Hand-over note after the visit to a tool distributor

They supply home workshops and school craft rooms, and want a bench-top three-axis CNC router. It is to be a bolt-together kit of slotted aluminium extrusion for cutting wood and plastics. They expect to take 100 kits a year.

What they need:
- Cutter travel of at least 300 mm across, 250 mm front to back and 150 mm up and down.
- Work of up to 5 kg and 40 mm thick, free to pass anywhere under the machine.
- Bench space of 750 x 750 mm and 600 mm high, with everything that moves. Under 18 kg without the router.
- Users bring their own trim router: 2 kg, with a straight barrel of 69 to 71 mm. The cutter's tip is 100 mm below the middle of the grip.
- Cutting forces at the tip of 200 N in a plunge and 100 N sideways. A 200 N plunge anywhere on the table may push the work down by 0.5 mm at most.
- 42 mm/s across and front to back, 17 mm/s up and down, in steps of 0.05 mm or finer.
- If the power fails, the router must stay up.
- Beginners will drive it into the ends of its travel. That must not break it.
- Cutters will scar the work surface, so users must be able to change it without setting the machine up again.

It stands indoors, in the dry, and runs a few hours a week in wood dust. Power is 24 V from a separate control box, which also holds the stop button. The box is not our job.

Buyers have hex keys and spanners, and can't drill or weld. The maker is a small machine shop for extrusion kits. It has no moulds or dies, and only single-start taps.

---

**Who moves, the bridge or the work?**

Three motions have to be shared between tool and work. A moving gantry saves bench depth, but then the bridge and both its legs ride on wheels, and it usually needs a driven screw on each side to stay square. I fix the bridge to the base and move the table instead, with one screw under its middle. The price is depth. The table swings from 46 mm in front of the base to 546 mm behind its front edge, and with the motor behind it the machine takes 653 mm. The brief allows 750.

The strokes set the rail lengths. Across, 300 mm of travel plus 75 mm at each end for carriage and stops makes 450. Front to back, 250 plus a 208 mm carriage makes 458. Upright, 150 plus a 78 mm carriage makes 228. So two lengths do for everything, 500 and 250 mm, and the strokes become 350, 292 and 172 mm.

The base is four-square: two 20 x 80 rails lie flat between two on edge, 540 x 500 mm in all. Each leg is a 20 x 80 upright with a second rail set behind it in an L. Alone, the upright would meet front-to-back forces with its 20 mm side. Taken as solid bars, the brace is (80/20)² = 16 times as stiff that way. The uprights stand 340 mm apart, so a 300 mm board passes with 20 mm on each side.

**Drive: 0.05 mm steps, and a router that stays up**

A belt on a 40 mm pulley turn gives 0.2 mm per full step of a 200-step motor, and lets the router fall. A screw with 2 mm lead holds well, but 42 mm/s then needs 21 rev/s, too fast for a stepper on 24 V. For X and Y I take an 8 mm screw with four starts and 8 mm lead: 0.04 mm per step and 5.25 rev/s. Z needs only 17 mm/s, so it takes the 2 mm lead, at 8.5 rev/s and 0.01 mm per step.

At 60% screw efficiency, a 100 N side cut needs 100 x 0.008 / (2π x 0.6) = 0.21 N m on X and Y. The NEMA 23 motor on Y holds 1.29 N m at 2 A, which is 600 N at stall and can buckle the screw. X has a longer motor, which could give 1.9 N m at 2.8 A, very near the coupling's 2 N m peak. So both drivers are set to 1 A, for 0.65 N m and 300 N on Y, and 0.68 N m and 320 N on X. At speed I rate Y at 100 N and X at 140 N, half of what I would at 2 A.

The finer thread on Z is only about 30% efficient, so a 200 N plunge needs 200 x 0.002 / (2π x 0.3) = 0.21 N m. Its motor is the same as on Y. At 0.5 A it holds 0.32 N m, which is 300 N at stall, and would be 600 N if the thread were as efficient as the coarse one. I rate it at 200 N at speed. That is two thirds of its stall force, where Y is rated at a third, so Z has less in hand against lost steps; by Y's measure it would be only 100 N.

With the power off, router and Z carriage weigh about 24 N. Without any friction they would turn a screw of 8 mm lead with 24 x 0.008 / 2π = 0.03 N m, too near the 0.04 N m or so that I expect from the motor's detent. With the 2 mm lead it is 24 x 0.002 / 2π = 0.008 N m, a fifth of the detent, so I leave out a brake.

Each screw runs in two 8 x 16 x 5 bearings in the end plates. A steel collar inside each one passes thrust to the plate, so the motor carries none. The slit acetal nut is spread by a grub screw to take out play. We have no four-start tap, so nut blocks are bought, and the single-start one for Z along with them.

**Wheels in the rail's own slots**

Profiled linear guides want a milled seat along each rail. The slots already have 90 degree mouths, so polycarbonate V wheels run in those. Half of each set stands on eccentric spacers for preload.

X uses four 24 mm wheels outside an 80 x 40 channel. Z uses four 15.2 mm wheels inside its channel, which keeps its plate 76 mm wide, narrower than the router clamp. I pay for that in track. The tool axis is 75.5 mm in front of the screw and the wheelbase is 58 mm, so a 200 N plunge puts 200 x 75.5 / 58 / 2 = 130 N along each axle. A 100 N side cut, 100 mm below the carriage's middle, puts 50 + 100 x 100 / 58 = 222 N across one lower wheel. The cut also lies 77 mm in front of the wheels, whose rows are 28.3 mm apart, so it puts 100 x 77 / 28.3 / 2 = 136 N along that axle as well. Each wheel has two small bearings, good for about 280 N apiece at rest. I take the brief's forces as this carriage's limit.

The table has to take 200 N near a corner, 140 mm out both ways. Four wheels on a 58 mm base would see 50 + 139 + 241 = 430 N along the worst axle. Eight wheels in two sets, 120 mm apart, bring that to 25 + 70 + 70 = 165 N.

**A table that can be scarred**

The work lies on a 300 x 300 x 12 mm MDF board. Under it is a 12.7 mm aluminium frame, which carries the wheels and sends six arms to the board's rim. Six screws from below release the board, and the wheel settings stay as they are. At the bottom of its stroke the cutter goes 1.2 mm into a new board, so it can cut right through the work.

The router sits in a 20 mm thick clamp with a 71 mm bore. A front bar with a relieved saddle holds any barrel from 69 to 71 mm on three lines.

**Making it at 100 a year**

Nothing here justifies a mould or die, so the shapes follow stock. Rails are sawn, and their core holes are tapped where something bolts to an end. Carriage plates, end plates and clamp are milled from 6061 plate. The table frame is cut by laser and then drilled and counterbored in one set-up. Joining plates, connector panel and the two folded cable carriers are laser-cut 5052 sheet. Wheels, spacers, posts and collars are turned, and the eccentrics come from 3/8 inch stainless hexagon bar, so a common spanner turns them. The Z plate stands 6 mm off its rail to let that spanner in. We buy motors, screws, couplings, bearings, 34 die-cast corner brackets and 85 slot nuts.

**Ends of travel and cables**

There are no limit switches; zero is set on the work. On Y and Z the carriage plate meets an end plate. On X two pins, one each side of the screw, run in the bridge's front slots and meet locked nuts, so a stall doesn't twist the carriage.

Three cables run to sockets on a panel behind the right upright. Only the Z cable moves. It rolls in a U of 27 mm radius on a tray behind the bridge.

**Putting it together**

Slot nuts go into each rail while its ends are open; sprung balls hold them in place. The uprights are bracketed to the rear cross rail before the side rails close the corners. Then come braces, Y rail and table, the X unit with its joining plates, the Z unit, clamp and cables. Each screw is wound through its nut before its end plates go on.

**Against the brief**

- Travel: met, 350 x 292 x 172 mm.
- Work thickness: met, 45 mm under the screw heads of the Z rail's lower end plate. Letting the Z rail down for a shorter router takes from this.
- Bench space: met, 648 x 653 mm, and 503 mm high over the Z motor or about 535 over its lead loops.
- Mass: met by estimate, 12.9 kg from the sections and nearer 15 with every fastener. To be weighed.
- Router and payloads: 69 mm barrels fit, but one of 71 mm has no play in the 71 mm bore, which needs a plus tolerance; running with 2 kg and 5 kg to be tested.
- Cutting forces: to be tested, with the side cut on the Z wheels as the worst case. Its 222 N across and 136 N along one wheel have first to be combined into a bearing load.
- Steps: met, 0.04 mm across and front to back, and 0.01 mm up and down. Speed under load: to be tested, as the ratings of 100 N on Y and 200 N on Z have no margin over the side cut and the plunge. The test has to show the side cut at 1 A and the plunge at 0.5 A. If not, they need more current, and Y a thicker screw.
- Table sinking: to be tested. I estimate 0.3 mm at a corner and under 0.4 anywhere for frame and board alone; wheels and the twist of the rail add to it, and have to be worked out before release. If they take more than the 0.1 mm left, the Y rail needs a third cross rail under it, or the table stiffer wheels, whichever gives more.
- Router stays up: met by estimate, as the weight turns the Z screw with at most 0.008 N m, against about 0.04 N m of detent. A cutter that sinks onto a hand will cut it, so the power is still to be cut on the first machine, with 2 kg in the clamp.
- Board change: met. Spare boards come drilled and with their inserts in, since buyers can't drill.
- Buyers' tools: met. We press the bearings into wheels and end plates and make up the cables before packing. The rest is screws and nuts.
- Running into the stops: to be tested. At 2 A, a stall on Y would load the screw bearings to about their static rating. At the rear stop it would also push 600 N through 473 mm of screw, whose core is 5.5 mm by the thread standard, though drawn as 6. That buckles at 380 N if both ends are free to tilt, and the 33 mm long nut is too little to count on to steady one end. X would be past its limit too, with 640 N through 425 mm that buckles at 380 x (473 / 425)² = 471 N. At the 1 A that I set, a stall gives 300 N on Y and 320 N on X, but a screw without friction would push 300 / 0.6 = 500 N and 320 / 0.6 = 533 N, and the blow of the spinning motor comes on top. Real friction and blow must be worked out before release; a screw that they can buckle must be thicker. On Z, 0.5 A gives about 300 N, and 600 N at 60% efficiency, which would bring its bearings to their rating too, so that efficiency has to be measured.

Other weak spots remain. The screws lie open to dust and need brushing; covers aren't in the model, and a run in wood dust has to show if they are needed. Lost steps go unnoticed. A cutter driven into the work at full thrust can mark the Z wheels and bearings. So can one run down onto the board, which it meets before the stop: 300 N puts 300 x 75.5 / 58 / 2 = 195 N along each axle. This stays open, and may call for larger wheels.

The drivers sit in the control box, so its maker must have the currents, 1 A for X and Y and 0.5 A for Z, before the first run into the stops.

design.py (build123d, millimetres) builds the pieces and their assembly, and ends with product, the parts list, where each made piece names the folder of its shop programs. Its other words: bodies: what moves as one, the first standing still; joins: how the copies of a body hold; joints: a tree, each at 0 in the pose drawn; stops: copies that meet at the end of a range; couples: gears, screws, belts and cables; cables: drawn only; order: each copy with the way it comes from, and how far; show: about six seconds of the product at work; beside: lies by the product; carries: the load of its use; yearly: how many are made in a year; spec: the ratings, loads, sizes and flows of such a product; drives: what moves each axis; tools: tool points with their payload. Part 1 of 2:

FILE: design.py
"""ROVO C-Beam 500: a desktop three-axis router. The tool moves in X and Z on a fixed bridge, the table in Y."""
import math

from build123d import *


# V-slot profile, 20 series
PITCH = 20
RAIL_W = 4 * PITCH
CHANNEL_D = 2 * PITCH
RAIL_R = 1.5
SLOT_MOUTH, SLOT_NECK, SLOT_LIP, SLOT_CHAMBER = 9.2, 6.2, 1.8, 11
CORE, WEB, CORE_HOLE = 7.8, 1.6, 4.2
SLOTS = [(k - 1.5) * PITCH for k in range(4)]
END_TAP_DEPTH, TAP_RUNOUT = 14, 2.5

# Frame
LONG, SHORT = 500, 250
INSIDE = LONG / 2
REAR_CROSS_Y = 320
UPRIGHT_Y = REAR_CROSS_Y + RAIL_W
BRACE_Y = UPRIGHT_Y + PITCH
BRACE_TIES_Z = (50, 210)
UPRIGHT_TAPS = (SLOTS[1], SLOTS[3])

# Fasteners
M5, M5_CLEAR, M5_CLOSE = 5, 5.5, 5.1
BUTTON_D, LOW_HEAD_D, LOW_HEAD_H, KEY_AF = 9.5, 9, 1.5, 3
NUT_AF, NUT_H = 8, 5
SLOT_DEPTH = (PITCH - CORE) / 2
SLOT_NUT_L, SLOT_NUT_NOSE, SLOT_NUT_TOP, SLOT_NUT_BOTTOM = 12, 4.5, 0.4, 5.4
SLOT_BALL_D, SLOT_BALL_X = 2.5, 5
M5_PITCH = 0.8

# Corner bracket and joining plate
BRACKET_LEG, BRACKET_W, BRACKET_WALL, BRACKET_TIP = 20, 18, 2.5, 3.5
BRACKET_GUSSET, BRACKET_RIM, BRACKET_HEEL, BRACKET_R = 2, 1.4, 0.6, 1
DRAFT_OUT, DRAFT_IN = 1.5, 3
JOIN_SIDE, JOIN_R = 3 * PITCH, 2
JOIN_T = 4.76
JOIN_HOLES = [(10, 50), (10, 30), (10, 10), (30, 10), (50, 10)]

# Actuator: X across the channel, Y out of its open side from its back, Z along it toward the motor
SCREW_Y = 31.5
SCREW_D, SCREW_PITCH, SCREW_STARTS, SCREW_FLANK = 8, 2, 4, 15  # Tr8x8 (P2) on X and Y
Z_STARTS = 1  # Tr8x2, so that the router stays up without power
SCREW_TAIL, SCREW_NOSE = 10, 30
END_H, END_T, END_BORE = 50, 12, 13
END_SUNK = [(x, 30) for x in (SLOTS[0], SLOTS[3])]
END_PROUD = [(x, 10) for x in (SLOTS[1], SLOTS[2])]
END_CBORE_D, END_CBORE = 10, 3
EDGE_TAP_X, EDGE_TAP_DEPTH = 10, 8
THRUST_D, THRUST_W, THRUST_SEAT, THRUST_DEPTH = 16, 5, 15.988, 7  # an N7 seat, so deep that the Z wheels stay clear of the collars
BEARING_688 = (SCREW_D, 10.6, THRUST_D, THRUST_W)  # bore, inner ring, outside, width
SHIM_T = 1
COLLAR_D, COLLAR_W, COLLAR_BORE, COLLAR_CHAMFER = 14, 7, 8.1, 0.3
COLLAR_GRUB_L, COLLAR_GRUB_ANGLES = 4, (-45, 45)  # M5 cup points bed into the crests; at 2.5 N m each they hold 1.3 kN, four times the stall thrust
COLLAR_FACE = SHIM_T + COLLAR_W + THRUST_W - THRUST_DEPTH
SPACER_D, SPACER_BORE, SPACER_CHAMFER = 9.525, 5.2, 0.7
POST_L = 40
COUPLING_D, COUPLING_L, COUPLING_HUB, COUPLING_GAP = 20, 25, 7, 8
COUPLING_SLIT, COUPLING_PITCH, COUPLING_TURNS = 0.3, 2.3, 4  # its beam, 2 x 5.7, sees 85 MPa at stall
COUPLING_BOLT_R, COUPLING_SEAT = 6.3, 2
BREAK = 0.3

# Motor: NEMA 23
MOTOR_SQ, MOTOR_HOLES, MOTOR_FLANGE, PILOT_D, PILOT_H = 56.4, 47.14, 5, 38.1, 1.6
SHAFT_D, SHAFT_L, SHAFT_FLAT = 6.35, 21, 0.5
MOTOR_L, LONG_MOTOR_L, FRONT_CAP, REAR_CAP = 55, 76, 11, 12
MOTOR_RELIEF, GROMMET_H, MOTOR_SEAM = 5.2, 2, 0.4
PILOT_RIM, PILOT_RECESS = 2, 1.2
YOKE_R, ROTOR_R, POLES, POLE_W, COIL_T = 24, 14, 8, 5, 3
JOURNAL_D, MOTOR_BEARING_D, MOTOR_BEARING_W = 8, 19, 6
POST_AT = [(s * MOTOR_HOLES / 2, SCREW_Y - MOTOR_HOLES / 2) for s in (-1, 1)]

# Wheels and carriages
WHEEL_Y, WHEEL_FLAT = 30, 5.8
SMALL_WHEEL = dict(d=15.2, w=8.8, seat=11, press=0.06, bearing_w=4, rib=9.6)  # two bearings MR115, each good for 280 N at rest
LARGE_WHEEL = dict(d=24, w=10.2, seat=16, press=0.07, bearing_w=5, rib=14)  # two bearings 625
BEARING_MR115 = (M5, 6.8, SMALL_WHEEL["seat"], SMALL_WHEEL["bearing_w"])
BEARING_625 = (M5, 8.5, LARGE_WHEEL["seat"], LARGE_WHEEL["bearing_w"])
WHEEL_PRELOAD = 0.06  # set by the eccentrics, with the carriage in its place
WHEEL_SINK = (SLOT_MOUTH - WHEEL_FLAT) / 2 + WHEEL_PRELOAD
INNER_TRACK = PITCH - SMALL_WHEEL["d"] / 2 + WHEEL_SINK
OUTER_TRACK = RAIL_W / 2 + LARGE_WHEEL["d"] / 2 - WHEEL_SINK
WHEELBASE = 58
SPACER_L, NUT_SPACER_L = 6, 3
ECC_AF, ECC_LIP_D, ECC_LIP_L, ECC_THROW, ECC_HOLE = 9.525, 7.1, 2.5, 0.5, 7.2  # for a 3/8 inch spanner; 38 mm2 of it bear on the plate
ECC_FACE_D, ECC_LIP_CHAMFER = 7.7, 0.2
PLATE_Y, PLATE_T, PLATE_R = 41.5, 6, 4
PLATE_FACE = PLATE_Y + PLATE_T
PLATE_CBORE_D, PLATE_CBORE = 10.5, 2
HEAD_Y = PLATE_FACE - PLATE_CBORE
SPANNER_GAP, Z_PLATE_CBORE = 6, 1.6  # the Z plate stands so far off its rail that a spanner reaches the eccentrics from the side
Z_PLATE_Y = CHANNEL_D + SPANNER_GAP
Z_PLATE_FACE = Z_PLATE_Y + PLATE_T
LONG_SPACER_L = SPACER_L + Z_PLATE_Y - PLATE_Y
CARRIAGE_W, CARRIAGE_L = 76, 78
WIDE_PLATE_W, WIDE_PLATE_L = 127, 88
CLAMP_TAPS = [(x, y) for x in (-PITCH, PITCH) for y in (-PITCH, PITCH)]
SPARE_HOLES = [(0, -30), (0, 30)]
FIXING_X, FIXING_CBORE = 54, 1.5  # the screws of the Z rail lie above and below the bridge, where a key reaches them
FIXING_HOLES = [(x, y) for x in (-FIXING_X, FIXING_X) for y in SLOTS[1:3]]
STOP_PINS = [(x, 0) for x in (SLOTS[0], SLOTS[3])]  # two screws whose tips run in the bridge's front slots, one each side of the lead screw
STOP_SCREW_L = 5

# Anti-backlash nut blocks
BLOCK_W, BLOCK_T, BLOCK_FROM, BLOCK_TO, BLOCK_R = 34, 12, -17, 16, 3
BLOCK_SLIT_AT, BLOCK_SLIT_W, BLOCK_HINGE = 6.5, 5, 7
BLOCK_BOLTS = [(-10, -7), (10, -7)]
BLOCK_POCKET, BLOCK_POCKET_R, BLOCK_NUT_SEAT = (8.1, 11), 2, -0.5
ADJUSTER_X, ADJUSTER_L = 11, 16  # on X and Y it lies beside the screw, and a key reaches it along the channel
HIGH_BLOCK_FOOT, HIGH_BLOCK_HINGE, HIGH_BLOCK_RELIEF = -9.5, 3.5, 0.5
HIGH_BLOCK_TOP = Z_PLATE_Y - SCREW_Y
HIGH_ADJUSTER_Z = (SCREW_D / 2 + HIGH_BLOCK_TOP) / 2  # on Z it lies between the screw and the plate, where the key passes between the wheels

# Router clamp
CLAMP_W, CLAMP_D, CLAMP_T, CLAMP_BORE, CLAMP_MOUTH, CLAMP_AXIS = 90, 83, 20, 71, 58, 55
CLAMP_BAR_X, CLAMP_BAR_DEPTH = 37.5, 12
BAR_T, BAR_GAP, BAR_HORN, BAR_HORN_R, BAR_CBORE, BAR_SCREW_L = 16, 4, 4.5, 5, 8, 20
BAR_AXIS = CLAMP_D - CLAMP_AXIS + BAR_GAP
BAR_RELIEF_W, BAR_RELIEF_R = 36, 30
BAR_RELIEF_AXIS = BAR_AXIS - math.sqrt(CLAMP_BORE ** 2 - BAR_RELIEF_W ** 2) / 2 + math.sqrt(BAR_RELIEF_R ** 2 - BAR_RELIEF_W ** 2 / 4)
BAR_PANEL, BAR_PANEL_R, BAR_PANEL_DEPTH = (52, 11), 3.5, 1
CLAMP_BRACKET_TAPS = [(s * x, -PITCH / 2) for x in (PITCH, SLOTS[3]) for s in (-1, 1)]  # the outer two are spare
TOOL_REACH = 100  # from the clamp's middle to the cutter's tip, which then meets the board; for a shorter router the Z rail is let down in its slots

# Table
TABLE, TABLE_T = 300, 12
BED_T, BED_L, BED_REACH, BED_R = 12.7, 208, 140, 4  # a 200 N plunge bends plate and board by 0.3 at a corner, and by under 0.4 anywhere
BED_RIB, BED_END_RIB, BED_MIDDLE_RIB = 18, 24, 16
BED_ARM_ROOT, BED_ARM_TIP, BED_SIDE_ROOT, BED_SIDE_TIP = 34, 11, 22, 14
BED_NOTCH, BED_LOBE_W, BED_LOBE_Y = 90, 38, 61
BED_WHEELS, BED_NUT_Y = (-60, 60), 77  # the middles of its two sets of four wheels, and the place of its nut block
BOARD_SCREW_AT = 132
INSERT_D, INSERT_L, INSERT_PILOT, INSERT_DEPTH = 8, 6, 6.8, 6.5  # sunk, so that the screws draw the board onto the plate; 5 mm can be skimmed off above them

# Cable arm behind the Z rail and cable tray behind the bridge
SHEET_T, BEND_R, SHEET_CORNER = 2.66, 3, 2
ARM_W, ARM_L, ARM_RISE, ARM_DROP, ARM_Z = 20, 75, 44, 56, 278
ARM_HOLES, ARM_TAP = (16, 36), -42
TRAY_W, TRAY_L, TRAY_RISE, TRAY_X = 170, 40, 23, -65
TRAY_HOLES, TRAY_HOLE_Z, TRAY_TAP = (-60, 60), 15, (75, 22)
LOOP_RUN = 187  # the two straight runs of the Z cable's loop together

# Connectors
PANEL_W, PANEL_H, PANEL_T, PANEL_Z = 60, 110, SHEET_T, 30
PANEL_SCREWS, PANEL_SOCKETS, PANEL_EARTH = [(10, 15), (10, 95)], [(42, 32), (42, 60), (42, 88)], (42, 10)
SOCKET_D, SOCKET_HOLE, SOCKET_BACK = 16, 16.3, 20  # GX16
PLUG_W, PLUG_H, PLUG_L, PLUG_OFFSET, LUG_T = 16, 12, 24, 14, 2.5
X_PLUG_Z, Y_PLUG_Y, Z_PLUG_Z, CLIP_X, CLIP_Z, CORD_CLIP_Z = 175, 475, 365, 110, 170, 380
CABLE_D, LEAD_D, CLIP_OFFSET, CLIP_WALL, CLIP_GRIP = 6, 1.4, 10, 1.2, 0.2

X_AT, Y_AT, Z_AT = -87, 216, 77
BRIDGE_Z = SHORT - RAIL_W / 2
Z_RAIL_Z = 146
BAR_AT = (-335, 480)

# Hard stops, each near the line of its screw: on X the two stop pins meet two nuts that are locked in the slots, on Y and Z a plate meets an end plate.
# They leave strokes of 350, 292 and 172.
X_STOP = 75  # the upper wheels stay clear of the joining plates
Y_STOP = BED_L / 2
Z_STOP = CARRIAGE_L / 2

BELOW = (Align.CENTER, Align.CENTER, Align.MAX)
ABOVE = (Align.CENTER, Align.CENTER, Align.MIN)


# ---------------------------------------------------------------- rails
def profile(cells):
    """The V-slot section over these 20 mm cells: a slot in every free side, a hollow between neighbours."""
    half, core, lean = PITCH / 2, CORE / 2, WEB / math.sqrt(2)
    wall, chamber = half - SLOT_LIP, SLOT_CHAMBER / 2
    slot = [(core, core - lean), (chamber + lean, chamber), (wall, chamber), (wall, SLOT_NECK / 2),
            (half - (SLOT_MOUTH - SLOT_NECK) / 2, SLOT_NECK / 2), (half, SLOT_MOUTH / 2)]
    shoulder = chamber + SLOT_LIP
    beside_slot = [(core, core - lean), (shoulder, shoulder - lean), (shoulder, wall), (half, wall)]
    beside_hollow = [(core, core - lean), (wall + lean, wall), (half, wall)]
    sides = [(1, 0), (0, 1), (-1, 0), (0, -1)]
    cuts = []
    for x, y in cells:
        joined = [(x + u * PITCH, y + v * PITCH) in cells for u, v in sides]
        for k, (u, v) in enumerate(sides):
            left, right = ((beside_hollow if joined[(k + s) % 4] else beside_slot) if joined[k] else slot for s in (1, -1))
            corners = [(a, -b) for a, b in right] + left[::-1]
            cuts.append([(x + a * u - b * v, y + a * v + b * u) for a, b in corners])
    with BuildSketch() as section:
        with Locations(*cells):
            Rectangle(PITCH, PITCH)
        fillet([v for v in section.vertices() if sum(math.dist((v.X, v.Y), c) < PITCH for c in cells) == 1], RAIL_R)
        for corners in cuts:
            Polygon(*corners, align=None, mode=Mode.SUBTRACT)
        with Locations(*cells):
            Circle(CORE_HOLE / 2, mode=Mode.SUBTRACT)
    return section.sketch


FLAT_CELLS = [(x, 0) for x in SLOTS]
CHANNEL_CELLS = [(x, PITCH / 2) for x in SLOTS] + END_SUNK


def rail(cells, length, top_taps=(), bottom_taps=()):
    section = profile(cells)
    with BuildPart() as part:
        extrude(section, amount=length, dir=(0, 0, 1))
        for taps, z, align in ((top_taps, length, BELOW), (bottom_taps, 0, ABOVE)):
            if taps:
                with Locations(*[(x, y, z) for x, y in taps]):
                    Cylinder(M5 / 2, END_TAP_DEPTH, align=align, mode=Mode.SUBTRACT)
    return part.part


def make_frame_rail():
    return rail(FLAT_CELLS, LONG)


def make_upright():
    return rail(FLAT_CELLS, SHORT, [(x, 0) for x in UPRIGHT_TAPS])


def make_upright_brace():
    return rail(FLAT_CELLS, SHORT)


def make_long_channel():
    return rail(CHANNEL_CELLS, LONG, END_SUNK + END_PROUD, END_SUNK + END_PROUD)


def make_short_channel():
    return rail(CHANNEL_CELLS, SHORT, END_SUNK + END_PROUD, END_SUNK + END_PROUD)


# ---------------------------------------------------------------- frame fittings
BRACKET_PARTING = BRACKET_LEG / math.sqrt(2)
BRACKET_LEGS = [Vector(s, 0, 1).normalized() for s in (1, -1)]


BRACKET_CROWN = BRACKET_TIP / math.sqrt(2)
BRACKET_TOP = BRACKET_PARTING + BRACKET_CROWN


def both_sides(side):
    return side + [(-u, v) for u, v in side[::-1] if u]


def bracket_blank():
    """The bracket lies heel down, with both legs at 45 degrees."""
    half, draft = BRACKET_W / 2, math.tan(math.radians(DRAFT_OUT))
    with BuildPart() as part:
        with BuildSketch(Plane.XZ):
            Polygon(*both_sides([(BRACKET_HEEL, BRACKET_HEEL), (BRACKET_PARTING, BRACKET_PARTING), (BRACKET_PARTING - BRACKET_CROWN, BRACKET_TOP)]), align=None)
        extrude(amount=BRACKET_W, both=True)
        with BuildSketch(Plane.YZ):
            Polygon(*both_sides([(half - BRACKET_PARTING * draft, 0), (half, BRACKET_PARTING), (half - BRACKET_PARTING * draft, 2 * BRACKET_PARTING)]), align=None)
        extrude(amount=BRACKET_LEG, both=True, mode=Mode.INTERSECT)
    return part.part


def bracket_pocket():
    """The room between the legs, the two gussets and the rim."""
    floor, draft = BRACKET_WALL * math.sqrt(2), math.tan(math.radians(DRAFT_IN))
    mouth_x, mouth_y = BRACKET_PARTING - BRACKET_CROWN - BRACKET_RIM, BRACKET_W / 2 - BRACKET_GUSSET
    knee = (mouth_x - (BRACKET_TOP - floor) * draft) / (1 - draft)
    with BuildPart() as part:
        with BuildSketch(Plane.XZ):
            Polygon(*both_sides([(0, floor), (knee, knee + floor), (mouth_x + draft, BRACKET_TOP + 1)]), align=None)
        extrude(amount=BRACKET_W, both=True)
        with BuildSketch(Plane.YZ):
            Polygon(*both_sides([(mouth_y - BRACKET_TOP * draft, 0), (mouth_y + 2 * draft, BRACKET_TOP + 2)]), align=None)
        extrude(amount=BRACKET_LEG, both=True, mode=Mode.INTERSECT)
        fillet([e for e in part.edges() if e.center().Z < BRACKET_TOP], BRACKET_R)
    return part.part


def make_corner_bracket():
    """The stock die-cast corner of the 20 series."""
    blank, pocket = bracket_blank(), bracket_pocket()
    with BuildPart() as part:
        add(blank)
        add(pocket, mode=Mode.SUBTRACT)
        for leg, normal in (BRACKET_LEGS, BRACKET_LEGS[::-1]):
            with Locations(Plane(leg * PITCH / 2, z_dir=normal)):
                Cylinder(M5_CLEAR / 2, 3 * BRACKET_WALL, mode=Mode.SUBTRACT)
    return part.part


JOIN_OUTLINE = [(0, 0), (JOIN_SIDE, 0), (JOIN_SIDE, PITCH), (PITCH, JOIN_SIDE), (0, JOIN_SIDE)]
PANEL_OUTLINE = [(0, 0), (PANEL_W, 0), (PANEL_W, PANEL_H), (0, PANEL_H)]


def make_joining_plate():
    with BuildPart() as part:
        with BuildSketch() as outline:
            Polygon(*JOIN_OUTLINE, align=None)
            fillet(outline.vertices(), JOIN_R)
            with Locations(*JOIN_HOLES):
                Circle(M5_CLEAR / 2, mode=Mode.SUBTRACT)
        extrude(amount=JOIN_T)
    return part.part


def make_connector_panel():
    """Carries the three sockets for the controller's cables, and the earth stud. It is left bare, so that it conducts."""
    with BuildPart() as part:
        with BuildSketch() as outline:
            Polygon(*PANEL_OUTLINE, align=None)
            fillet(outline.vertices(), PLATE_R)
            with Locations(*PANEL_SCREWS, PANEL_EARTH):
                Circle(M5_CLEAR / 2, mode=Mode.SUBTRACT)
            with Locations(*PANEL_SOCKETS):
                Circle(SOCKET_HOLE / 2, mode=Mode.SUBTRACT)
        extrude(amount=PANEL_T)
    return part.part


def folded(width, reach, rise, drop=0):
    """A strip along Y on Z = 0, with a flange up at its root and, if it has a drop, one down at its end."""
    t = SHEET_T
    end = [(reach - t, 0), (reach - t, -drop), (reach, -drop)] if drop else [(reach, 0)]
    bends = [((t, t), (0, 0))] + [((reach - t, 0), (reach, t))] * bool(drop)
    with BuildPart() as part:
        with BuildSketch(Plane.YZ) as side:
            Polygon((0, rise), (0, 0), *end, (reach, t), (t, t), (t, rise), align=None)
            for inner, outer in bends:
                fillet(side.vertices().sort_by_distance(inner)[0], BEND_R)
                fillet(side.vertices().sort_by_distance(outer)[0], BEND_R + t)
        extrude(amount=width / 2, both=True)
        fillet([e for e in part.edges() if abs(e.length - t) < 0.001], SHEET_CORNER)
    return part.part


def make_cable_arm():
    """Reaches from the Z rail over the bridge, and holds the moving end of the Z cable's loop."""
    strip = folded(ARM_W, ARM_L, ARM_RISE, ARM_DROP)
    with BuildPart() as part:
        add(strip)
        with Locations(*[Plane((0, SHEET_T, z), z_dir=(0, 1, 0)) for z in ARM_HOLES]):
            Hole(M5_CLEAR / 2, SHEET_T)
        with Locations(Plane((0, ARM_L, ARM_TAP), z_dir=(0, 1, 0))):
            Hole(M5 / 2, SHEET_T)
    return part.part


def make_cable_tray():
    """The Z cable's loop rolls on it, and its tap holds the fixed end."""
    strip = folded(TRAY_W, TRAY_L, TRAY_RISE)
    with BuildPart() as part:
        add(strip)
        with Locations(*[Plane((x, SHEET_T, TRAY_HOLE_Z), z_dir=(0, 1, 0)) for x in TRAY_HOLES]):
            Hole(M5_CLEAR / 2, SHEET_T)
        with Locations(TRAY_TAP):
            Hole(M5 / 2)
    return part.part


# ---------------------------------------------------------------- milled plates
def make_end_plate():
    """Z = 0 lies on the channel's end. The two taps by its back edge take a NEMA 23 motor on posts; those in its front edge are spare."""
    with BuildPart() as part:
        Box(RAIL_W, END_H, END_T, align=(Align.CENTER, Align.MIN, Align.MIN))
        with Locations((0, SCREW_Y)):
            Hole(END_BORE / 2)
            Cylinder(THRUST_SEAT / 2, THRUST_DEPTH, align=ABOVE, mode=Mode.SUBTRACT)  # seat of bearing 688
            Cone(THRUST_SEAT / 2 + BREAK, THRUST_SEAT / 2, BREAK, align=ABOVE, mode=Mode.SUBTRACT)
        with Locations(Plane.XY.offset(END_T)):
            with Locations(*END_SUNK):
                CounterBoreHole(M5_CLEAR / 2, END_CBORE_D / 2, END_CBORE)
            with Locations(*END_PROUD):
                Hole(M5_CLEAR / 2)
            with Locations(*POST_AT):
                Hole(M5 / 2)
        with Locations(*[Plane((x, END_H, END_T / 2), z_dir=(0, 1, 0)) for x in (-EDGE_TAP_X, EDGE_TAP_X)]):
            blind_tap(EDGE_TAP_DEPTH)
    return part.part


def blind_tap(depth):
    """An M5 thread into the present locations, with its core hole running on."""
    Cylinder(M5 / 2, depth, align=BELOW, mode=Mode.SUBTRACT)
    Cylinder(CORE_HOLE / 2, depth + TAP_RUNOUT, align=BELOW, mode=Mode.SUBTRACT)


def axle_holes(track, sets=(0,)):
    """The plain axles, and those on eccentrics, for a set of four wheels about each of these places."""
    return [[(side * track, y + s * WHEELBASE / 2) for y in sets for s in (-1, 1)] for side in (-1, 1)]


def wheel_plate(width, length, track, cbore, fixing=(), plain=(), tapped=(), pins=()):
    """A carriage plate, Y along its travel and Z = 0 toward the rail."""
    fixed, eccentric = axle_holes(track)
    with BuildPart() as part:
        with BuildSketch():
            RectangleRounded(width, length, PLATE_R)
        extrude(amount=PLATE_T)
        chamfer(part.edges().filter_by(Axis.Z, reverse=True), BREAK)
        with Locations(Plane.XY.offset(PLATE_T)):
            for spots, d in ((fixed + BLOCK_BOLTS, M5_CLOSE), (eccentric, ECC_HOLE), (pins, M5)):
                if spots:
                    with Locations(*spots):
                        CounterBoreHole(d / 2, PLATE_CBORE_D / 2, cbore)
            for spots, d in ((plain, M5_CLOSE), (tapped, M5), (fixing, M5_CLEAR)):
                if spots:
                    with Locations(*spots):
                        Hole(d / 2)
        if fixing:
            with Locations(*fixing):
                Cylinder(PLATE_CBORE_D / 2, FIXING_CBORE, align=ABOVE, mode=Mode.SUBTRACT)
    return part.part


def make_carriage_plate():
    """For Z: its small wheels run inside the channel."""
    return wheel_plate(CARRIAGE_W, CARRIAGE_L, INNER_TRACK, Z_PLATE_CBORE, plain=SPARE_HOLES, tapped=CLAMP_TAPS)


def make_wide_plate():
    """For X: its large wheels run outside the channel."""
    return wheel_plate(WIDE_PLATE_W, WIDE_PLATE_L, OUTER_TRACK, PLATE_CBORE, fixing=FIXING_HOLES, pins=STOP_PINS)


def make_router_clamp():
    """The bore takes a trim router of 69 to 71 mm. The taps in the arms are for the clamp bar."""
    with BuildPart() as part:
        with BuildSketch():
            Rectangle(CLAMP_W, CLAMP_D, align=(Align.CENTER, Align.MAX))
            with Locations((0, -CLAMP_AXIS)):
                Circle(CLAMP_BORE / 2, mode=Mode.SUBTRACT)
                Rectangle(CLAMP_MOUTH, CLAMP_D, align=(Align.CENTER, Align.MAX), mode=Mode.SUBTRACT)
            with Locations(*CLAMP_BRACKET_TAPS):
                Circle(M5 / 2, mode=Mode.SUBTRACT)
        extrude(amount=CLAMP_T)
        with Locations(*[Plane((x, -CLAMP_D, CLAMP_T / 2), z_dir=(0, -1, 0)) for x in (-CLAMP_BAR_X, CLAMP_BAR_X)]):
            blind_tap(CLAMP_BAR_DEPTH)
    return part.part


def make_clamp_bar():
    """The saddle is relieved in its middle, so a barrel is held on three lines. It stands 4 off the arms on a barrel of 71, and 1.8 on one of 69."""
    with BuildPart() as part:
        with BuildSketch():
            Rectangle(CLAMP_W, BAR_T, align=(Align.CENTER, Align.MAX))
            Rectangle(CLAMP_MOUTH, BAR_HORN, align=(Align.CENTER, Align.MIN))
            with Locations(*[(s * CLAMP_MOUTH / 2, BAR_HORN_R) for s in (-1, 1)]):
                Circle(BAR_HORN_R, mode=Mode.SUBTRACT)
            with Locations((0, BAR_AXIS)):
                Circle(CLAMP_BORE / 2, mode=Mode.SUBTRACT)
            with Locations((0, BAR_RELIEF_AXIS)):
                Circle(BAR_RELIEF_R, mode=Mode.SUBTRACT)
        extrude(amount=CLAMP_T)
        front = Plane((0, -BAR_T, CLAMP_T / 2), x_dir=(1, 0, 0), z_dir=(0, -1, 0))
        with Locations(front), Locations((-CLAMP_BAR_X, 0), (CLAMP_BAR_X, 0)):
            CounterBoreHole(M5_CLEAR / 2, END_CBORE_D / 2, BAR_CBORE)
        with BuildSketch(front):
            RectangleRounded(*BAR_PANEL, BAR_PANEL_R)
        extrude(amount=-BAR_PANEL_DEPTH, mode=Mode.SUBTRACT)
    return part.part


TABLE_INSERTS = [(s * BOARD_SCREW_AT, k * BOARD_SCREW_AT) for s in (-1, 1) for k in (-1, 0, 1)]
BED_OUTSIDE, BED_INSIDE, BED_END = OUTER_TRACK + BED_RIB / 2, OUTER_TRACK - BED_RIB / 2, BED_L / 2 - BED_END_RIB
BED_QUARTER = [(BED_REACH, BED_SIDE_TIP / 2), (BED_OUTSIDE, BED_SIDE_ROOT / 2), (BED_OUTSIDE, BED_L / 2 - BED_ARM_ROOT),
               (BED_REACH, BED_REACH - BED_ARM_TIP), (BED_REACH, BED_REACH), (BED_REACH - BED_ARM_TIP, BED_REACH), (BED_NOTCH / 2, BED_L / 2)]
BED_OUTLINE = both_sides([(x, -y) for x, y in BED_QUARTER[::-1]] + BED_QUARTER)
BED_WINDOWS = [both_sides([(BED_INSIDE, -BED_END), (BED_INSIDE, -BED_MIDDLE_RIB / 2)]),
               both_sides([(BED_INSIDE, BED_MIDDLE_RIB / 2), (BED_INSIDE, BED_END), (BED_LOBE_W / 2, BED_END), (BED_LOBE_W / 2, BED_LOBE_Y)])]
BED_NUT_BOLTS = [(x, y + BED_NUT_Y) for x, y in BLOCK_BOLTS]
BED_CBORE = PLATE_Y + BED_T - HEAD_Y


def make_table_plate():
    """The Y carriage: a frame over eight wheels, with six arms out to the board's rim. The ribs at its ends meet the end plates."""
    fixed, eccentric = axle_holes(OUTER_TRACK, BED_WHEELS)
    with BuildPart() as part:
        with BuildSketch() as outline:
            Polygon(*BED_OUTLINE, align=None)
            for window in BED_WINDOWS:
                Polygon(*window, align=None, mode=Mode.SUBTRACT)
            fillet(outline.vertices(), BED_R)
            with Locations(*TABLE_INSERTS):
                Circle(M5_CLEAR / 2, mode=Mode.SUBTRACT)
        extrude(amount=BED_T)
        with Locations(Plane.XY.offset(BED_T)):
            for spots, d in ((fixed + BED_NUT_BOLTS, M5_CLOSE), (eccentric, ECC_HOLE)):
                with Locations(*spots):
                    CounterBoreHole(d / 2, PLATE_CBORE_D / 2, BED_CBORE)
    return part.part


def make_table():
    """The spoil board that the work is screwed to. It is changed from below, by six screws at its rim, and the carriage stays as it is set."""
    with BuildPart() as part:
        Box(TABLE, TABLE, TABLE_T, align=ABOVE)
        with Locations(*TABLE_INSERTS):
            Cylinder(INSERT_PILOT / 2, INSERT_DEPTH, align=ABOVE, mode=Mode.SUBTRACT)
    return part.part


# ---------------------------------------------------------------- turned pieces
def turned(outline):
    """A solid of revolution about Z through (radius, z) corners."""
    with BuildPart() as part:
        with BuildSketch(Plane.XZ):
            Polygon(*outline, align=None)
        revolve(axis=Axis.Z)
    return part.part


def v_wheel(d, w, seat, press, bearing_w, rib):
    """The 45 degree flanks run in the slot's mouth. A rib between the two pressed-in bearings keeps the wheel on them."""
    bore = (seat - press) / 2
    side = [(d / 2, WHEEL_FLAT / 2), (d / 2 - (w - WHEEL_FLAT) / 2, w / 2), (bore + BREAK, w / 2), (bore, w / 2 - BREAK), (bore, SHIM_T / 2), (rib / 2, SHIM_T / 2)]
    return turned(side + [(r, -z) for r, z in side[::-1]])


def make_small_wheel():
    return v_wheel(**SMALL_WHEEL)


def make_large_wheel():
    return v_wheel(**LARGE_WHEEL)


def sleeve(d, bore, length, edge=0):
    with BuildPart() as part:
        Cylinder(d / 2, length, align=ABOVE)
        if edge:
            chamfer(part.edges().filter_by(GeomType.CIRCLE), edge)
        Hole(bore / 2)
    return part.part


def make_spacer():
    return sleeve(SPACER_D, SPACER_BORE, SPACER_L, SPACER_CHAMFER)


def make_long_spacer():
    return sleeve(SPACER_D, SPACER_BORE, LONG_SPACER_L, SPACER_CHAMFER)


def make_nut_spacer():
    return sleeve(SPACER_D, SPACER_BORE, NUT_SPACER_L, BREAK)


def make_motor_post():
    return sleeve(SPACER_D, SPACER_BORE, POST_L, BREAK)


def make_eccentric(length=SPACER_L):
    """The lip turns in the plate, and the axle's hole lies off its centre."""
    corner, flat, top = ECC_AF / math.sqrt(3) + 0.1, ECC_FACE_D / 2, length + ECC_LIP_L
    envelope = turned([(0, 0), (flat, 0), (corner, corner - flat), (corner, length), (ECC_LIP_D / 2, length),
                       (ECC_LIP_D / 2, top - ECC_LIP_CHAMFER), (ECC_LIP_D / 2 - ECC_LIP_CHAMFER, top), (0, top)])
    with BuildPart() as part:
        with BuildSketch():
            RegularPolygon(ECC_AF / 2, 6, major_radius=False)
        extrude(amount=top)
        add(envelope, mode=Mode.INTERSECT)
        with Locations((0, ECC_THROW)):
            Hole(M5_CLOSE / 2)
    return part.part


def make_long_eccentric():
    return make_eccentric(LONG_SPACER_L)


COLLAR_GRUB_WAYS = [Vector(0, 1, 0).rotate(Axis.Z, angle) for angle in COLLAR_GRUB_ANGLES]


def make_lock_collar():
    ring = sleeve(COLLAR_D, COLLAR_BORE, COLLAR_W, COLLAR_CHAMFER)
    with BuildPart() as part:
        add(ring)
        with Locations(*[Plane((0, 0, COLLAR_W / 2), z_dir=out) for out in COLLAR_GRUB_WAYS]):
            Cylinder(M5 / 2, COLLAR_D, align=ABOVE, mode=Mode.SUBTRACT)
    return part.part


# ---------------------------------------------------------------- bought: motors
def motor_section():
    with BuildSketch() as section:
        Rectangle(MOTOR_SQ, MOTOR_SQ)
        with GridLocations(MOTOR_HOLES + 2 * MOTOR_RELIEF, MOTOR_HOLES + 2 * MOTOR_RELIEF, 2, 2):
            RectangleRounded(4 * MOTOR_RELIEF, 4 * MOTOR_RELIEF, MOTOR_RELIEF - 0.2, mode=Mode.SUBTRACT)
        fillet([v for v in section.vertices() if max(abs(v.X), abs(v.Y)) > MOTOR_SQ / 2 - 0.01], 2)
    return section.sketch


def make_motor_front_cap(length=FRONT_CAP):
    """The NEMA 23 face is Z = 0, and the shaft points to -Z."""
    section = motor_section()
    with BuildPart() as part:
        if length > MOTOR_FLANGE:
            extrude(section, amount=length, dir=(0, 0, 1))
            with Locations((0, 0, MOTOR_FLANGE)):
                Cylinder(YOKE_R, length, align=ABOVE, mode=Mode.SUBTRACT)
        with BuildSketch():
            RectangleRounded(MOTOR_SQ, MOTOR_SQ, 4)
            with GridLocations(MOTOR_HOLES, MOTOR_HOLES, 2, 2):
                Circle(M5_CLOSE / 2, mode=Mode.SUBTRACT)
        extrude(amount=MOTOR_FLANGE)
        Cylinder(PILOT_D / 2, PILOT_H, align=BELOW)
        with Locations((0, 0, -PILOT_H)):
            Cylinder(PILOT_D / 2 - PILOT_RIM, PILOT_RECESS, align=ABOVE, mode=Mode.SUBTRACT)
        Cylinder(MOTOR_BEARING_D / 2 + 2.5, MOTOR_BEARING_W + 1, align=ABOVE)
        with Locations((0, 0, 1)):
            Cylinder(MOTOR_BEARING_D / 2, MOTOR_BEARING_W, align=ABOVE, mode=Mode.SUBTRACT)
        Hole(JOURNAL_D / 2 + 0.5)
        with GridLocations(MOTOR_HOLES + 2, 29, 2, 2):  # sunk heads of the four tie screws
            Cylinder(3, 2.5, align=ABOVE, mode=Mode.SUBTRACT)
            with Locations((0, 0, 0.5)):
                Cylinder(2.5, 2, align=ABOVE)
    return part.part


def make_motor_stator(length=MOTOR_L, cap=FRONT_CAP):
    """A seam runs round the motor at each end of its stack."""
    section = motor_section()
    with BuildPart() as part:
        with BuildSketch(Plane.XY.offset(cap)):
            add(section)
            Circle(YOKE_R, mode=Mode.SUBTRACT)
        extrude(amount=length - REAR_CAP - cap)
        with BuildSketch(Plane.XY.offset(FRONT_CAP), Plane.XY.offset(length - REAR_CAP - MOTOR_SEAM)):
            Rectangle(2 * MOTOR_SQ, 2 * MOTOR_SQ)
            offset(section, -MOTOR_SEAM, mode=Mode.SUBTRACT)
        extrude(amount=MOTOR_SEAM, mode=Mode.SUBTRACT)
        with BuildSketch(Plane.XY.offset(FRONT_CAP)):
            Circle(ROTOR_R + 2)
            with PolarLocations(ROTOR_R, POLES, start_angle=180 / POLES):
                Rectangle(6, 2, mode=Mode.SUBTRACT)
            with PolarLocations(ROTOR_R, POLES):
                Rectangle(YOKE_R - ROTOR_R + 1, POLE_W, align=(Align.MIN, Align.CENTER))
            Circle(ROTOR_R + 0.2, mode=Mode.SUBTRACT)
        extrude(amount=length - REAR_CAP - FRONT_CAP)
    return part.part


def make_motor_winding(length=MOTOR_L):
    """Eight coils, and the ring that links them into two phases."""
    stack = length - REAR_CAP - FRONT_CAP
    with BuildPart() as part:
        for k in range(POLES):
            out = Vector(1, 0, 0).rotate(Axis.Z, 360 * k / POLES)
            with BuildSketch(Plane(out * (ROTOR_R + 2.5) + Vector(0, 0, FRONT_CAP + stack / 2), x_dir=(0, 0, 1), z_dir=out)):
                RectangleRounded(stack + 2 * COIL_T, POLE_W + 2 * COIL_T, COIL_T)
                Rectangle(stack, POLE_W, mode=Mode.SUBTRACT)
            extrude(amount=6)
        with BuildSketch(Plane.XY.offset(length - REAR_CAP + COIL_T - 1)):
            Circle(ROTOR_R + 7)
            Circle(ROTOR_R + 4, mode=Mode.SUBTRACT)
        extrude(amount=1.5)
    return part.part


def make_motor_rear_cap():
    """Z = 0 lies on the stator. The leads leave through the grommet on +X."""
    section = motor_section()
    with BuildPart() as part:
        extrude(section, amount=REAR_CAP, dir=(0, 0, 1))
        chamfer(part.edges().group_by(Axis.Z)[-1], 0.8)
        with Locations((MOTOR_SQ / 2, 0, REAR_CAP / 2)):
            Box(2 * GROMMET_H, 14, 6)
        Cylinder(YOKE_R, COIL_T + 1, align=ABOVE, mode=Mode.SUBTRACT)
        Cylinder(MOTOR_BEARING_D / 2, COIL_T + 1 + MOTOR_BEARING_W, align=ABOVE, mode=Mode.SUBTRACT)
        Cylinder(JOURNAL_D / 2 + 0.5, REAR_CAP - 1, align=ABOVE, mode=Mode.SUBTRACT)
    return part.part


def rear_bearing_z(length):
    return length - REAR_CAP + COIL_T + 1


def make_motor_rotor(length=MOTOR_L):
    """The shaft with its flat, and two cups round an axial magnet; their fifty teeth are left off."""
    shaft, journal, front, rear = SHAFT_D / 2, JOURNAL_D / 2, 1 + MOTOR_BEARING_W, rear_bearing_z(length)
    middle, last = (FRONT_CAP + length - REAR_CAP) / 2, length - REAR_CAP
    blank = turned([(0, -SHAFT_L), (shaft - 0.5, -SHAFT_L), (shaft, 0.5 - SHAFT_L), (shaft, 0), (journal, 0), (journal, front), (journal + 1, front),
                    (journal + 1, FRONT_CAP), (ROTOR_R, FRONT_CAP), (ROTOR_R, middle - 1), (ROTOR_R - 2, middle - 1), (ROTOR_R - 2, middle + 1),
                    (ROTOR_R, middle + 1), (ROTOR_R, last), (journal + 1, last), (journal + 1, rear), (journal, rear), (journal, length - 2), (0, length - 2)])
    with BuildPart() as part:
        add(blank)
        with Locations((0, shaft - SHAFT_FLAT, -SHAFT_L)):
            Box(SHAFT_D, 2, 16, align=(Align.CENTER, Align.MIN, Align.MIN), mode=Mode.SUBTRACT)
    return part.part


def make_motor_bearing():
    """A ball bearing drawn as one ring."""
    return sleeve(MOTOR_BEARING_D, JOURNAL_D + 0.06, MOTOR_BEARING_W, BREAK)


# ---------------------------------------------------------------- bought: screws, couplings, bearings
def make_lead_screw(rail_length):
    """For X and Y: right-hand, four starts. Under the collars, bearings and coupling the thread is drawn plain."""
    lead = SCREW_PITCH * SCREW_STARTS
    crest, root = SCREW_D / 2, (SCREW_D - SCREW_PITCH) / 2
    flank = (crest - root) * math.tan(math.radians(SCREW_FLANK))
    land = SCREW_PITCH / 2 - flank
    turns = math.ceil((rail_length - 2 * COLLAR_FACE) / lead)
    first = (rail_length - turns * lead) / 2

    def spot(radius, rise):
        return Vector(radius, 0).rotate(Axis.Z, 360 * rise / lead)

    with BuildSketch() as section:
        with BuildLine():
            for k in range(2 * SCREW_STARTS):
                radius, other = (root, crest) if k % 2 else (crest, root)
                rise = k * SCREW_PITCH / 2
                ThreePointArc(spot(radius, rise), spot(radius, rise + land / 2), spot(radius, rise + land))
                Line(spot(radius, rise + land), spot(other, rise + land + flank))
        make_face()
    turn = Solid.extrude_linear_with_rotation(section.sketch.face(), (0, 0, 0), (0, 0, lead), 360)
    bottom, top = turn.faces().filter_by(GeomType.PLANE).sort_by(Axis.Z)
    steps = [Pos(0, 0, first + k * lead) for k in range(turns)]
    flanks = [step * face for step in steps for face in turn.faces().filter_by(GeomType.PLANE, reverse=True)]
    ends = [turned([(0, tip), (root, tip), (crest, tip + inward), (crest, neck), (0, neck)])
            for tip, neck, inward in ((-SCREW_TAIL, first, 1), (rail_length + SCREW_NOSE, rail_length - first, -1))]
    with BuildPart() as part:
        add([Solid(Shell([steps[0] * bottom, *flanks, steps[-1] * top])), *ends])
    return part.part


def make_fine_lead_screw(rail_length):
    """For Z: right-hand, one start. Its thread is drawn plain."""
    crest, root, end = SCREW_D / 2, (SCREW_D - SCREW_PITCH) / 2, rail_length + SCREW_NOSE
    return turned([(0, -SCREW_TAIL), (root, -SCREW_TAIL), (crest, 1 - SCREW_TAIL), (crest, end - 1), (root, end), (0, end)])


def make_nut_block():
    """The screw runs along Y. The adjuster spreads the slit, so that the two threads bear on opposite flanks. They are drawn plain."""
    with BuildPart() as part:
        with BuildSketch():
            with Locations((0, (BLOCK_FROM + BLOCK_TO) / 2)):
                RectangleRounded(BLOCK_W, BLOCK_TO - BLOCK_FROM, BLOCK_R)
            with Locations((BLOCK_HINGE + BLOCK_W / 2, BLOCK_SLIT_AT)):
                SlotOverall(2 * BLOCK_W, BLOCK_SLIT_W, mode=Mode.SUBTRACT)
        extrude(amount=BLOCK_T / 2, both=True)
    return bored_block(part.part, ADJUSTER_X, 0)


def make_high_nut_block():
    """For Z: it bears straight on the plate, and its slit opens toward the plate. Its threads are drawn plain."""
    with BuildPart() as part:
        with BuildSketch(Plane.XY.offset(HIGH_BLOCK_FOOT)):
            with Locations((0, (BLOCK_FROM + BLOCK_TO) / 2)):
                RectangleRounded(BLOCK_W, BLOCK_TO - BLOCK_FROM, BLOCK_R)
        extrude(amount=HIGH_BLOCK_TOP - HIGH_BLOCK_FOOT)
        with BuildSketch(Plane.YZ):
            with Locations((BLOCK_SLIT_AT, HIGH_BLOCK_FOOT + HIGH_BLOCK_HINGE + BLOCK_W / 2)):
                SlotOverall(BLOCK_W, BLOCK_SLIT_W, rotation=90)
            with Locations((BLOCK_SLIT_AT, HIGH_BLOCK_TOP - HIGH_BLOCK_RELIEF)):
                Rectangle(BLOCK_TO, BLOCK_T, align=Align.MIN)
        extrude(amount=BLOCK_W, both=True, mode=Mode.SUBTRACT)
    return bored_block(part.part, 0, HIGH_ADJUSTER_Z)


def bored_block(blank, adjuster_x, adjuster_z):
    """The two bolt holes with pockets for their nuts, the thread for the screw, and that for the adjuster."""
    with BuildPart() as part:
        add(blank)
        with Locations(*BLOCK_BOLTS):
            Hole(M5_CLOSE / 2)
        with BuildSketch(Plane.XY.offset(BLOCK_NUT_SEAT)):
            with Locations(*BLOCK_BOLTS):
                RectangleRounded(*BLOCK_POCKET, BLOCK_POCKET_R)
        extrude(amount=-BLOCK_T, mode=Mode.SUBTRACT)
        with Locations(Plane((0, BLOCK_TO, 0), z_dir=(0, 1, 0))):
            Hole(SCREW_D / 2)
        with Locations(Plane((adjuster_x, BLOCK_TO, adjuster_z), z_dir=(0, 1, 0))):
            Hole(M5 / 2, BLOCK_TO - BLOCK_SLIT_AT)
    return part.part


COUPLING_HUBS = (COUPLING_HUB / 2, COUPLING_L - COUPLING_HUB / 2)


def make_coupling():
    """Helical beam coupling, 8 to 6.35. Each slit hub has a clamp screw along X and a grub screw along Y."""
    radius, relief = COUPLING_D / 2, SCREW_D / 2 + 0.3
    blank = turned([(SCREW_D / 2, 0), (radius - 0.5, 0), (radius, 0.5), (radius, COUPLING_L - 0.5), (radius - 0.5, COUPLING_L), (SHAFT_D / 2, COUPLING_L),
                    (SHAFT_D / 2, COUPLING_L - COUPLING_HUB), (relief, COUPLING_L - COUPLING_HUB), (relief, COUPLING_HUB), (SCREW_D / 2, COUPLING_HUB)])
    first = (COUPLING_L - COUPLING_TURNS * COUPLING_PITCH) / 2
    with BuildPart() as turn:
        with BuildLine() as path:
            Helix(COUPLING_PITCH, COUPLING_PITCH / 2, radius)
        with BuildSketch(Plane.XZ):
            with Locations((relief - 0.5, 0)):
                Rectangle(radius - relief + 1, COUPLING_SLIT, align=(Align.MIN, Align.CENTER))
        sweep(path=path.line, is_frenet=True)
    with BuildPart() as part:
        add(blank)
        for k in range(2 * COUPLING_TURNS):
            with Locations(Pos(0, 0, first + k * COUPLING_PITCH / 2) * Rot(0, 0, 180 * k + 20)):
                add(turn.part, mode=Mode.SUBTRACT)
        for z, way in zip(COUPLING_HUBS, (1, -1)):
            with Locations((0, 0, z)):
                Box(0.8, COUPLING_D, COUPLING_HUB, align=(Align.CENTER, Align.MAX, Align.CENTER), mode=Mode.SUBTRACT)
            with Locations((0, 0, z + way * COUPLING_HUB / 2)):
                Box(COUPLING_D + 1, COUPLING_D, COUPLING_SLIT, align=(Align.CENTER, Align.MAX, Align.CENTER), mode=Mode.SUBTRACT)
            with Locations(Plane((0, 0, z), z_dir=(0, 1, 0))):
                Cylinder(1.5, COUPLING_D, align=ABOVE, mode=Mode.SUBTRACT)
            with Locations(Plane((0, -COUPLING_BOLT_R, z), z_dir=(1, 0, 0))):
                Cylinder(1.25, COUPLING_D, align=BELOW, mode=Mode.SUBTRACT)
                Cylinder(1.4, COUPLING_D, align=ABOVE, mode=Mode.SUBTRACT)
                with Locations((0, 0, COUPLING_SEAT)):
                    Cylinder(2.45, COUPLING_D, align=ABOVE, mode=Mode.SUBTRACT)
    return part.part


def make_outer_ring(bore, shoulder, d, w):
    """A bearing's outer ring with its sunk shields, and the track of its balls as one ring."""
    shield, race, ball = shoulder / 2 + 0.05, (d + bore - shoulder) / 2, (d - bore) / 7
    ring = turned([(shield, 0.2), (race, 0.2), (race, 0), (d / 2 - 0.2, 0), (d / 2, 0.2), (d / 2, w - 0.2), (d / 2 - 0.2, w), (race, w), (race, w - 0.2), (shield, w - 0.2)])
    with BuildPart() as part:
        add(ring)
        with Locations((0, 0, w / 2)):
            Torus((d + bore) / 4, ball - 0.01)
    return part.part


def make_inner_ring(bore, shoulder, d, w):
    ring = sleeve(shoulder, bore, w)
    with BuildPart() as part:
        add(ring)
        with Locations((0, 0, w / 2)):
            Torus((d + bore) / 4, (d - bore) / 7, mode=Mode.SUBTRACT)
    return part.part


def socket_screw(d, length, head, key):
    """The head is given by its (radius, z) corners, from the rim of its bearing face to its top."""
    blank = turned([(0, -length), (0.38 * d, -length), (d / 2, 0.12 * d - length), (d / 2, 0), *head, (0, head[-1][1])])
    with BuildPart() as part:
        add(blank)
        with BuildSketch(Plane.XY.offset(head[-1][1])):
            RegularPolygon(key / 2, 6, major_radius=False)
        extrude(amount=-0.4 * d, mode=Mode.SUBTRACT)
    return part.part


def make_button_screw(length):
    """ISO 7380 M5."""
    with BuildPart() as part:
        with BuildSketch(Plane.XZ):
            with BuildLine():
                Polyline((1.9, 2.75), (0, 2.75), (0, -length), (1.9, -length), (M5 / 2, 0.6 - length), (M5 / 2, 0), (BUTTON_D / 2, 0), (BUTTON_D / 2, 0.4))
                RadiusArc((BUTTON_D / 2, 0.4), (1.9, 2.75), -5.5)
            make_face()
        revolve(axis=Axis.Z)
        with BuildSketch(Plane.XY.offset(2.75)):
            RegularPolygon(KEY_AF / 2, 6, major_radius=False)
        extrude(amount=-2, mode=Mode.SUBTRACT)
    return part.part


def make_low_screw(length):
    r = LOW_HEAD_D / 2
    return socket_screw(M5, length, [(r, 0), (r, LOW_HEAD_H - BREAK), (r - BREAK, LOW_HEAD_H)], KEY_AF)


def make_coupling_screw():
    return socket_screw(2.5, 8, [(2.25, 0), (2.25, 2.25), (2.05, 2.5)], 2)


def make_grub_screw(d, length):
    return socket_screw(d, length, [(d / 2 - 0.01, 0)], d / 2)


def make_cup_screw(length):
    """ISO 4029 M5, with its top at Z = 0."""
    r, cup = M5 / 2, M5 / 4
    blank = turned([(0, 0.7 - length), (cup, -length), (r, r - cup - length), (r, -0.5), (r - 0.5, 0), (0, 0)])
    with BuildPart() as part:
        add(blank)
        with BuildSketch():
            RegularPolygon(M5 / 4, 6, major_radius=False)
        extrude(amount=-2, mode=Mode.SUBTRACT)
    return part.part


def make_nut(hexagon, height):
    """An M5 nut on Z = 0; what stands above the hexagon is its nylon ring."""
    flat, corner = NUT_AF / 2 - 0.05, NUT_AF / math.sqrt(3) + 0.1
    crown = [(flat - 0.3, hexagon), (flat - 0.3, height - 0.5), (flat - 0.8, height)] if height > hexagon else []
    envelope = turned([(M5 / 2, 0), (flat, 0), (corner, 0.55), (corner, hexagon - 0.55), (flat, hexagon), *crown, (M5 / 2, height)])
    with BuildPart() as part:
        with BuildSketch():
            RegularPolygon(NUT_AF / 2, 6, major_radius=False)
        extrude(amount=height)
        add(envelope, mode=Mode.INTERSECT)
    return part.part


def make_slot_nut():
    """Slides along X in a 20-series slot whose face is Z = 0. A sprung ball presses on the slot's floor, so the nut stays where it is put.
    The ball's spring, and the teeth on the shoulders that bite through the anodising, are left off."""
    neck, body = SLOT_NECK / 2 - 0.15, SLOT_CHAMBER / 2 - 0.5
    side = [(neck, -SLOT_NUT_TOP), (neck, -SLOT_LIP), (body, -SLOT_LIP), (body, -3.5), (body - 1.9, -SLOT_NUT_BOTTOM)]
    with BuildPart() as part:
        with BuildSketch(Plane.YZ.offset(-SLOT_NUT_NOSE)):
            Polygon(*both_sides(side), align=None)
        extrude(amount=SLOT_NUT_L, dir=(1, 0, 0))
        with Locations((SLOT_BALL_X, 0, SLOT_BALL_D / 2 - SLOT_DEPTH)):
            Sphere(SLOT_BALL_D / 2)
        Hole(M5 / 2)
    return part.part


# ---------------------------------------------------------------- bought: connectors
def make_lead_socket():
    """A keyed six-way receptacle along X, with a lug for one M5 screw at the origin. Contacts and latch are left off."""
    with BuildPart() as part:
        Box(12, PLUG_OFFSET, LUG_T, align=ABOVE)
        Hole(M5_CLEAR / 2)
        with Locations((0, PLUG_OFFSET, PLUG_H / 2)):
            Box(PLUG_L, PLUG_W, PLUG_H)
            with Locations((PLUG_L / 2, 0, 0)):
                Box(PLUG_L, PLUG_W - 3, PLUG_H - 3, mode=Mode.SUBTRACT)
                with Locations((0, 3, PLUG_H / 2 - 1.5)):
                    Box(PLUG_L, 2, 1.4, mode=Mode.SUBTRACT)
    return part.part


def make_lead_plug():
    with BuildPart() as part:
        with Locations((PLUG_L / 2, PLUG_OFFSET, PLUG_H / 2)):
            Box(PLUG_L - 2, PLUG_W - 3, PLUG_H - 3)
            Box(PLUG_L / 2, PLUG_W - 1, PLUG_H - 1, align=(Align.MIN, Align.CENTER, Align.CENTER))
            with Locations((0, 3, PLUG_H / 2 - 1.5)):
                Box(PLUG_L - 2, 1.8, 1.2)
    return part.part

def make_panel_socket():
    """GX16, four pins and a key. Its flange bears on Z = 0, and its hood points to -Z."""
    r = SOCKET_D / 2
    shell = turned([(0, -SOCKET_BACK), (4.5, -SOCKET_BACK), (r - 1, -13), (r - 1, -9), (r, -9), (r, 0), (r + 1.5, 0), (r + 1.5, 2), (r, 2), (r, 8), (r - 1.7, 8), (r - 1.7, 0), (0, 0)])
    with BuildPart() as part:
        add(shell)
        with PolarLocations(3.5, 4, start_angle=45):
            Cylinder(0.75, 6, align=ABOVE)
        with Locations((0, r - 1.7, 0)):
            Box(1.5, 2, 7, align=ABOVE)
    return part.part


def make_socket_nut():
    with BuildPart() as part:
        with BuildSketch():
            RegularPolygon(19 / 2, 6, major_radius=False)
            Circle(SOCKET_D / 2, mode=Mode.SUBTRACT)
        extrude(amount=3)
    return part.part


CLIP_R = CABLE_D / 2 + CLIP_WALL


def make_cable_clip():
    """A P-clip that its M5 screw, at the origin, closes tight on a cable along X."""
    with BuildPart() as part:
        with BuildSketch(Plane.YZ):
            with Locations((-6, 0)):
                Rectangle(CLIP_OFFSET + 6, LUG_T, align=Align.MIN)
            with Locations((CLIP_OFFSET, CLIP_R)):
                Circle(CLIP_R - 0.05)
                Circle((CABLE_D - CLIP_GRIP) / 2, mode=Mode.SUBTRACT)
        extrude(amount=5, both=True)
        Hole(M5_CLEAR / 2)
    return part.part


# ---------------------------------------------------------------- where every copy lies, and how it gets there
X, Y, Z = Vector(1, 0, 0), Vector(0, 1, 0), Vector(0, 0, 1)
places, bodies, joins, joints, couples, cables = {}, {"frame": []}, [], [], [], []


def seat(origin, z_dir, x_dir=None):
    return Plane(origin, x_dir=x_dir, z_dir=z_dir).location


def point(at, x=0, y=0, z=0):
    return (at * Pos(x, y, z)).position


def way(at, v):
    return point(at, *v) - at.position


def xyz(v):
    return [round(c, 4) + 0.0 for c in v]


def place(piece, at, body="frame"):
    places.setdefault(piece, []).append(at)
    bodies.setdefault(body, []).append(f"{piece}-{len(places[piece])}")
    return bodies[body][-1]


def position(copy):
    piece, _, number = copy.rpartition("-")
    return places[piece][int(number) - 1].position


def put(copies, side=None, travel=30):
    step = {"put": [copies] if isinstance(copies, str) else list(copies)}
    return step if side is None else {**step, "from": xyz(side.normalized()), "travel": travel}


def group(name, steps, side, travel):
    return [{"group": name, "steps": steps}, put("@" + name, side, travel)]


slot_nuts = {}


def slot_screw(rail_name, face, normal, along, grip, screw="Button screw M5x8", body="frame"):
    """A screw through something grip thick, into a nut in the slot under that point of a rail's face."""
    slot_nuts.setdefault(rail_name, []).append(place("Slot nut", seat(face, normal, along), body))
    return put(place(screw, seat(face + normal * grip, normal), body), normal, 14)


def bracket(corner, first, second):
    """A bracket in the corner of two rails, each given as its name, its face's normal and its slot's direction."""
    a, b = second[1], first[1]
    steps = [put(place("Corner bracket", seat(corner, a + b, a - b)), a + b, 20)]
    for (name, normal, along), leg in ((first, a), (second, b)):
        steps.append(slot_screw(name, corner + leg * PITCH / 2, normal, along, BRACKET_WALL))
    return steps


def wheel(name, at, large, body, slide, track):
    """A wheel with its two bearings, built aside. It rolls on the track as the slide moves."""
    size, sizes = ("Large", LARGE_WHEEL) if large else ("Small", SMALL_WHEEL)
    up = way(at, Z)
    tyre = place(f"{size} wheel", at, name)
    steps = [put(tyre)]
    for side, z in ((1, SHIM_T / 2), (-1, -SHIM_T / 2 - sizes["bearing_w"])):
        rings = [place(f"{size} bearing outer", at * Pos(0, 0, z), name), place(f"{size} bearing inner", at * Pos(0, 0, z), body)]
        joins.append([rings[0], tyre, "press"])
        steps.append(put(rings, up * side, 10))
        if side > 0:
            steps.append(put(place("Axle shim", at * Pos(0, 0, -SHIM_T / 2), body), -up, 10))
    joints.append({"name": name, "type": "hinge", "on": body, "moves": name, "at": xyz(at.position), "axis": xyz(up)})
    couples.append({"follows": name, "drive": slide, "between": [tyre, track], "friction": True})
    return group(f"{name} set", steps, -up, 25)


def nut_block(at, body, large):
    """A nut block under a plate. Gives the block, the steps that fit it, and those that set it once the lead screw is in."""
    up, along, bolts = way(at, Z), way(at, Y), [at * Pos(x, y) for x, y in BLOCK_BOLTS]
    if large:
        steps = [put([place("Low screw M5x20", b * Pos(0, 0, HEAD_Y), body) for b in bolts], up),
                 put([place("Nut spacer", b * Pos(0, 0, PLATE_Y - NUT_SPACER_L), body) for b in bolts], -up),
                 put([place("Axle shim", b * Pos(0, 0, SCREW_Y + BLOCK_T / 2), body) for b in bolts], -up)]
    else:
        steps = [put([place("Low screw M5x25", b * Pos(0, 0, Z_PLATE_FACE - Z_PLATE_CBORE), body) for b in bolts], up)]
    block = place("Nut block" if large else "High nut block", at * Pos(0, 0, SCREW_Y), body)
    steps += [put(block, -up), put([place("Lock nut", b * seat((0, 0, SCREW_Y + BLOCK_NUT_SEAT), -Z, Y), body) for b in bolts], -up)]
    adjuster = at * seat((ADJUSTER_X, 0, SCREW_Y) if large else (0, 0, SCREW_Y + HIGH_ADJUSTER_Z), Y, X)
    setting = [put(place("Adjuster" if large else "Self-locking adjuster", adjuster * Pos(0, 0, BLOCK_SLIT_AT - BLOCK_SLIT_W / 2 + ADJUSTER_L), body), along)]
    if large:
        setting.append(put(place("Jam nut", adjuster * Pos(0, 0, BLOCK_TO), body), along))
    return block, steps, setting
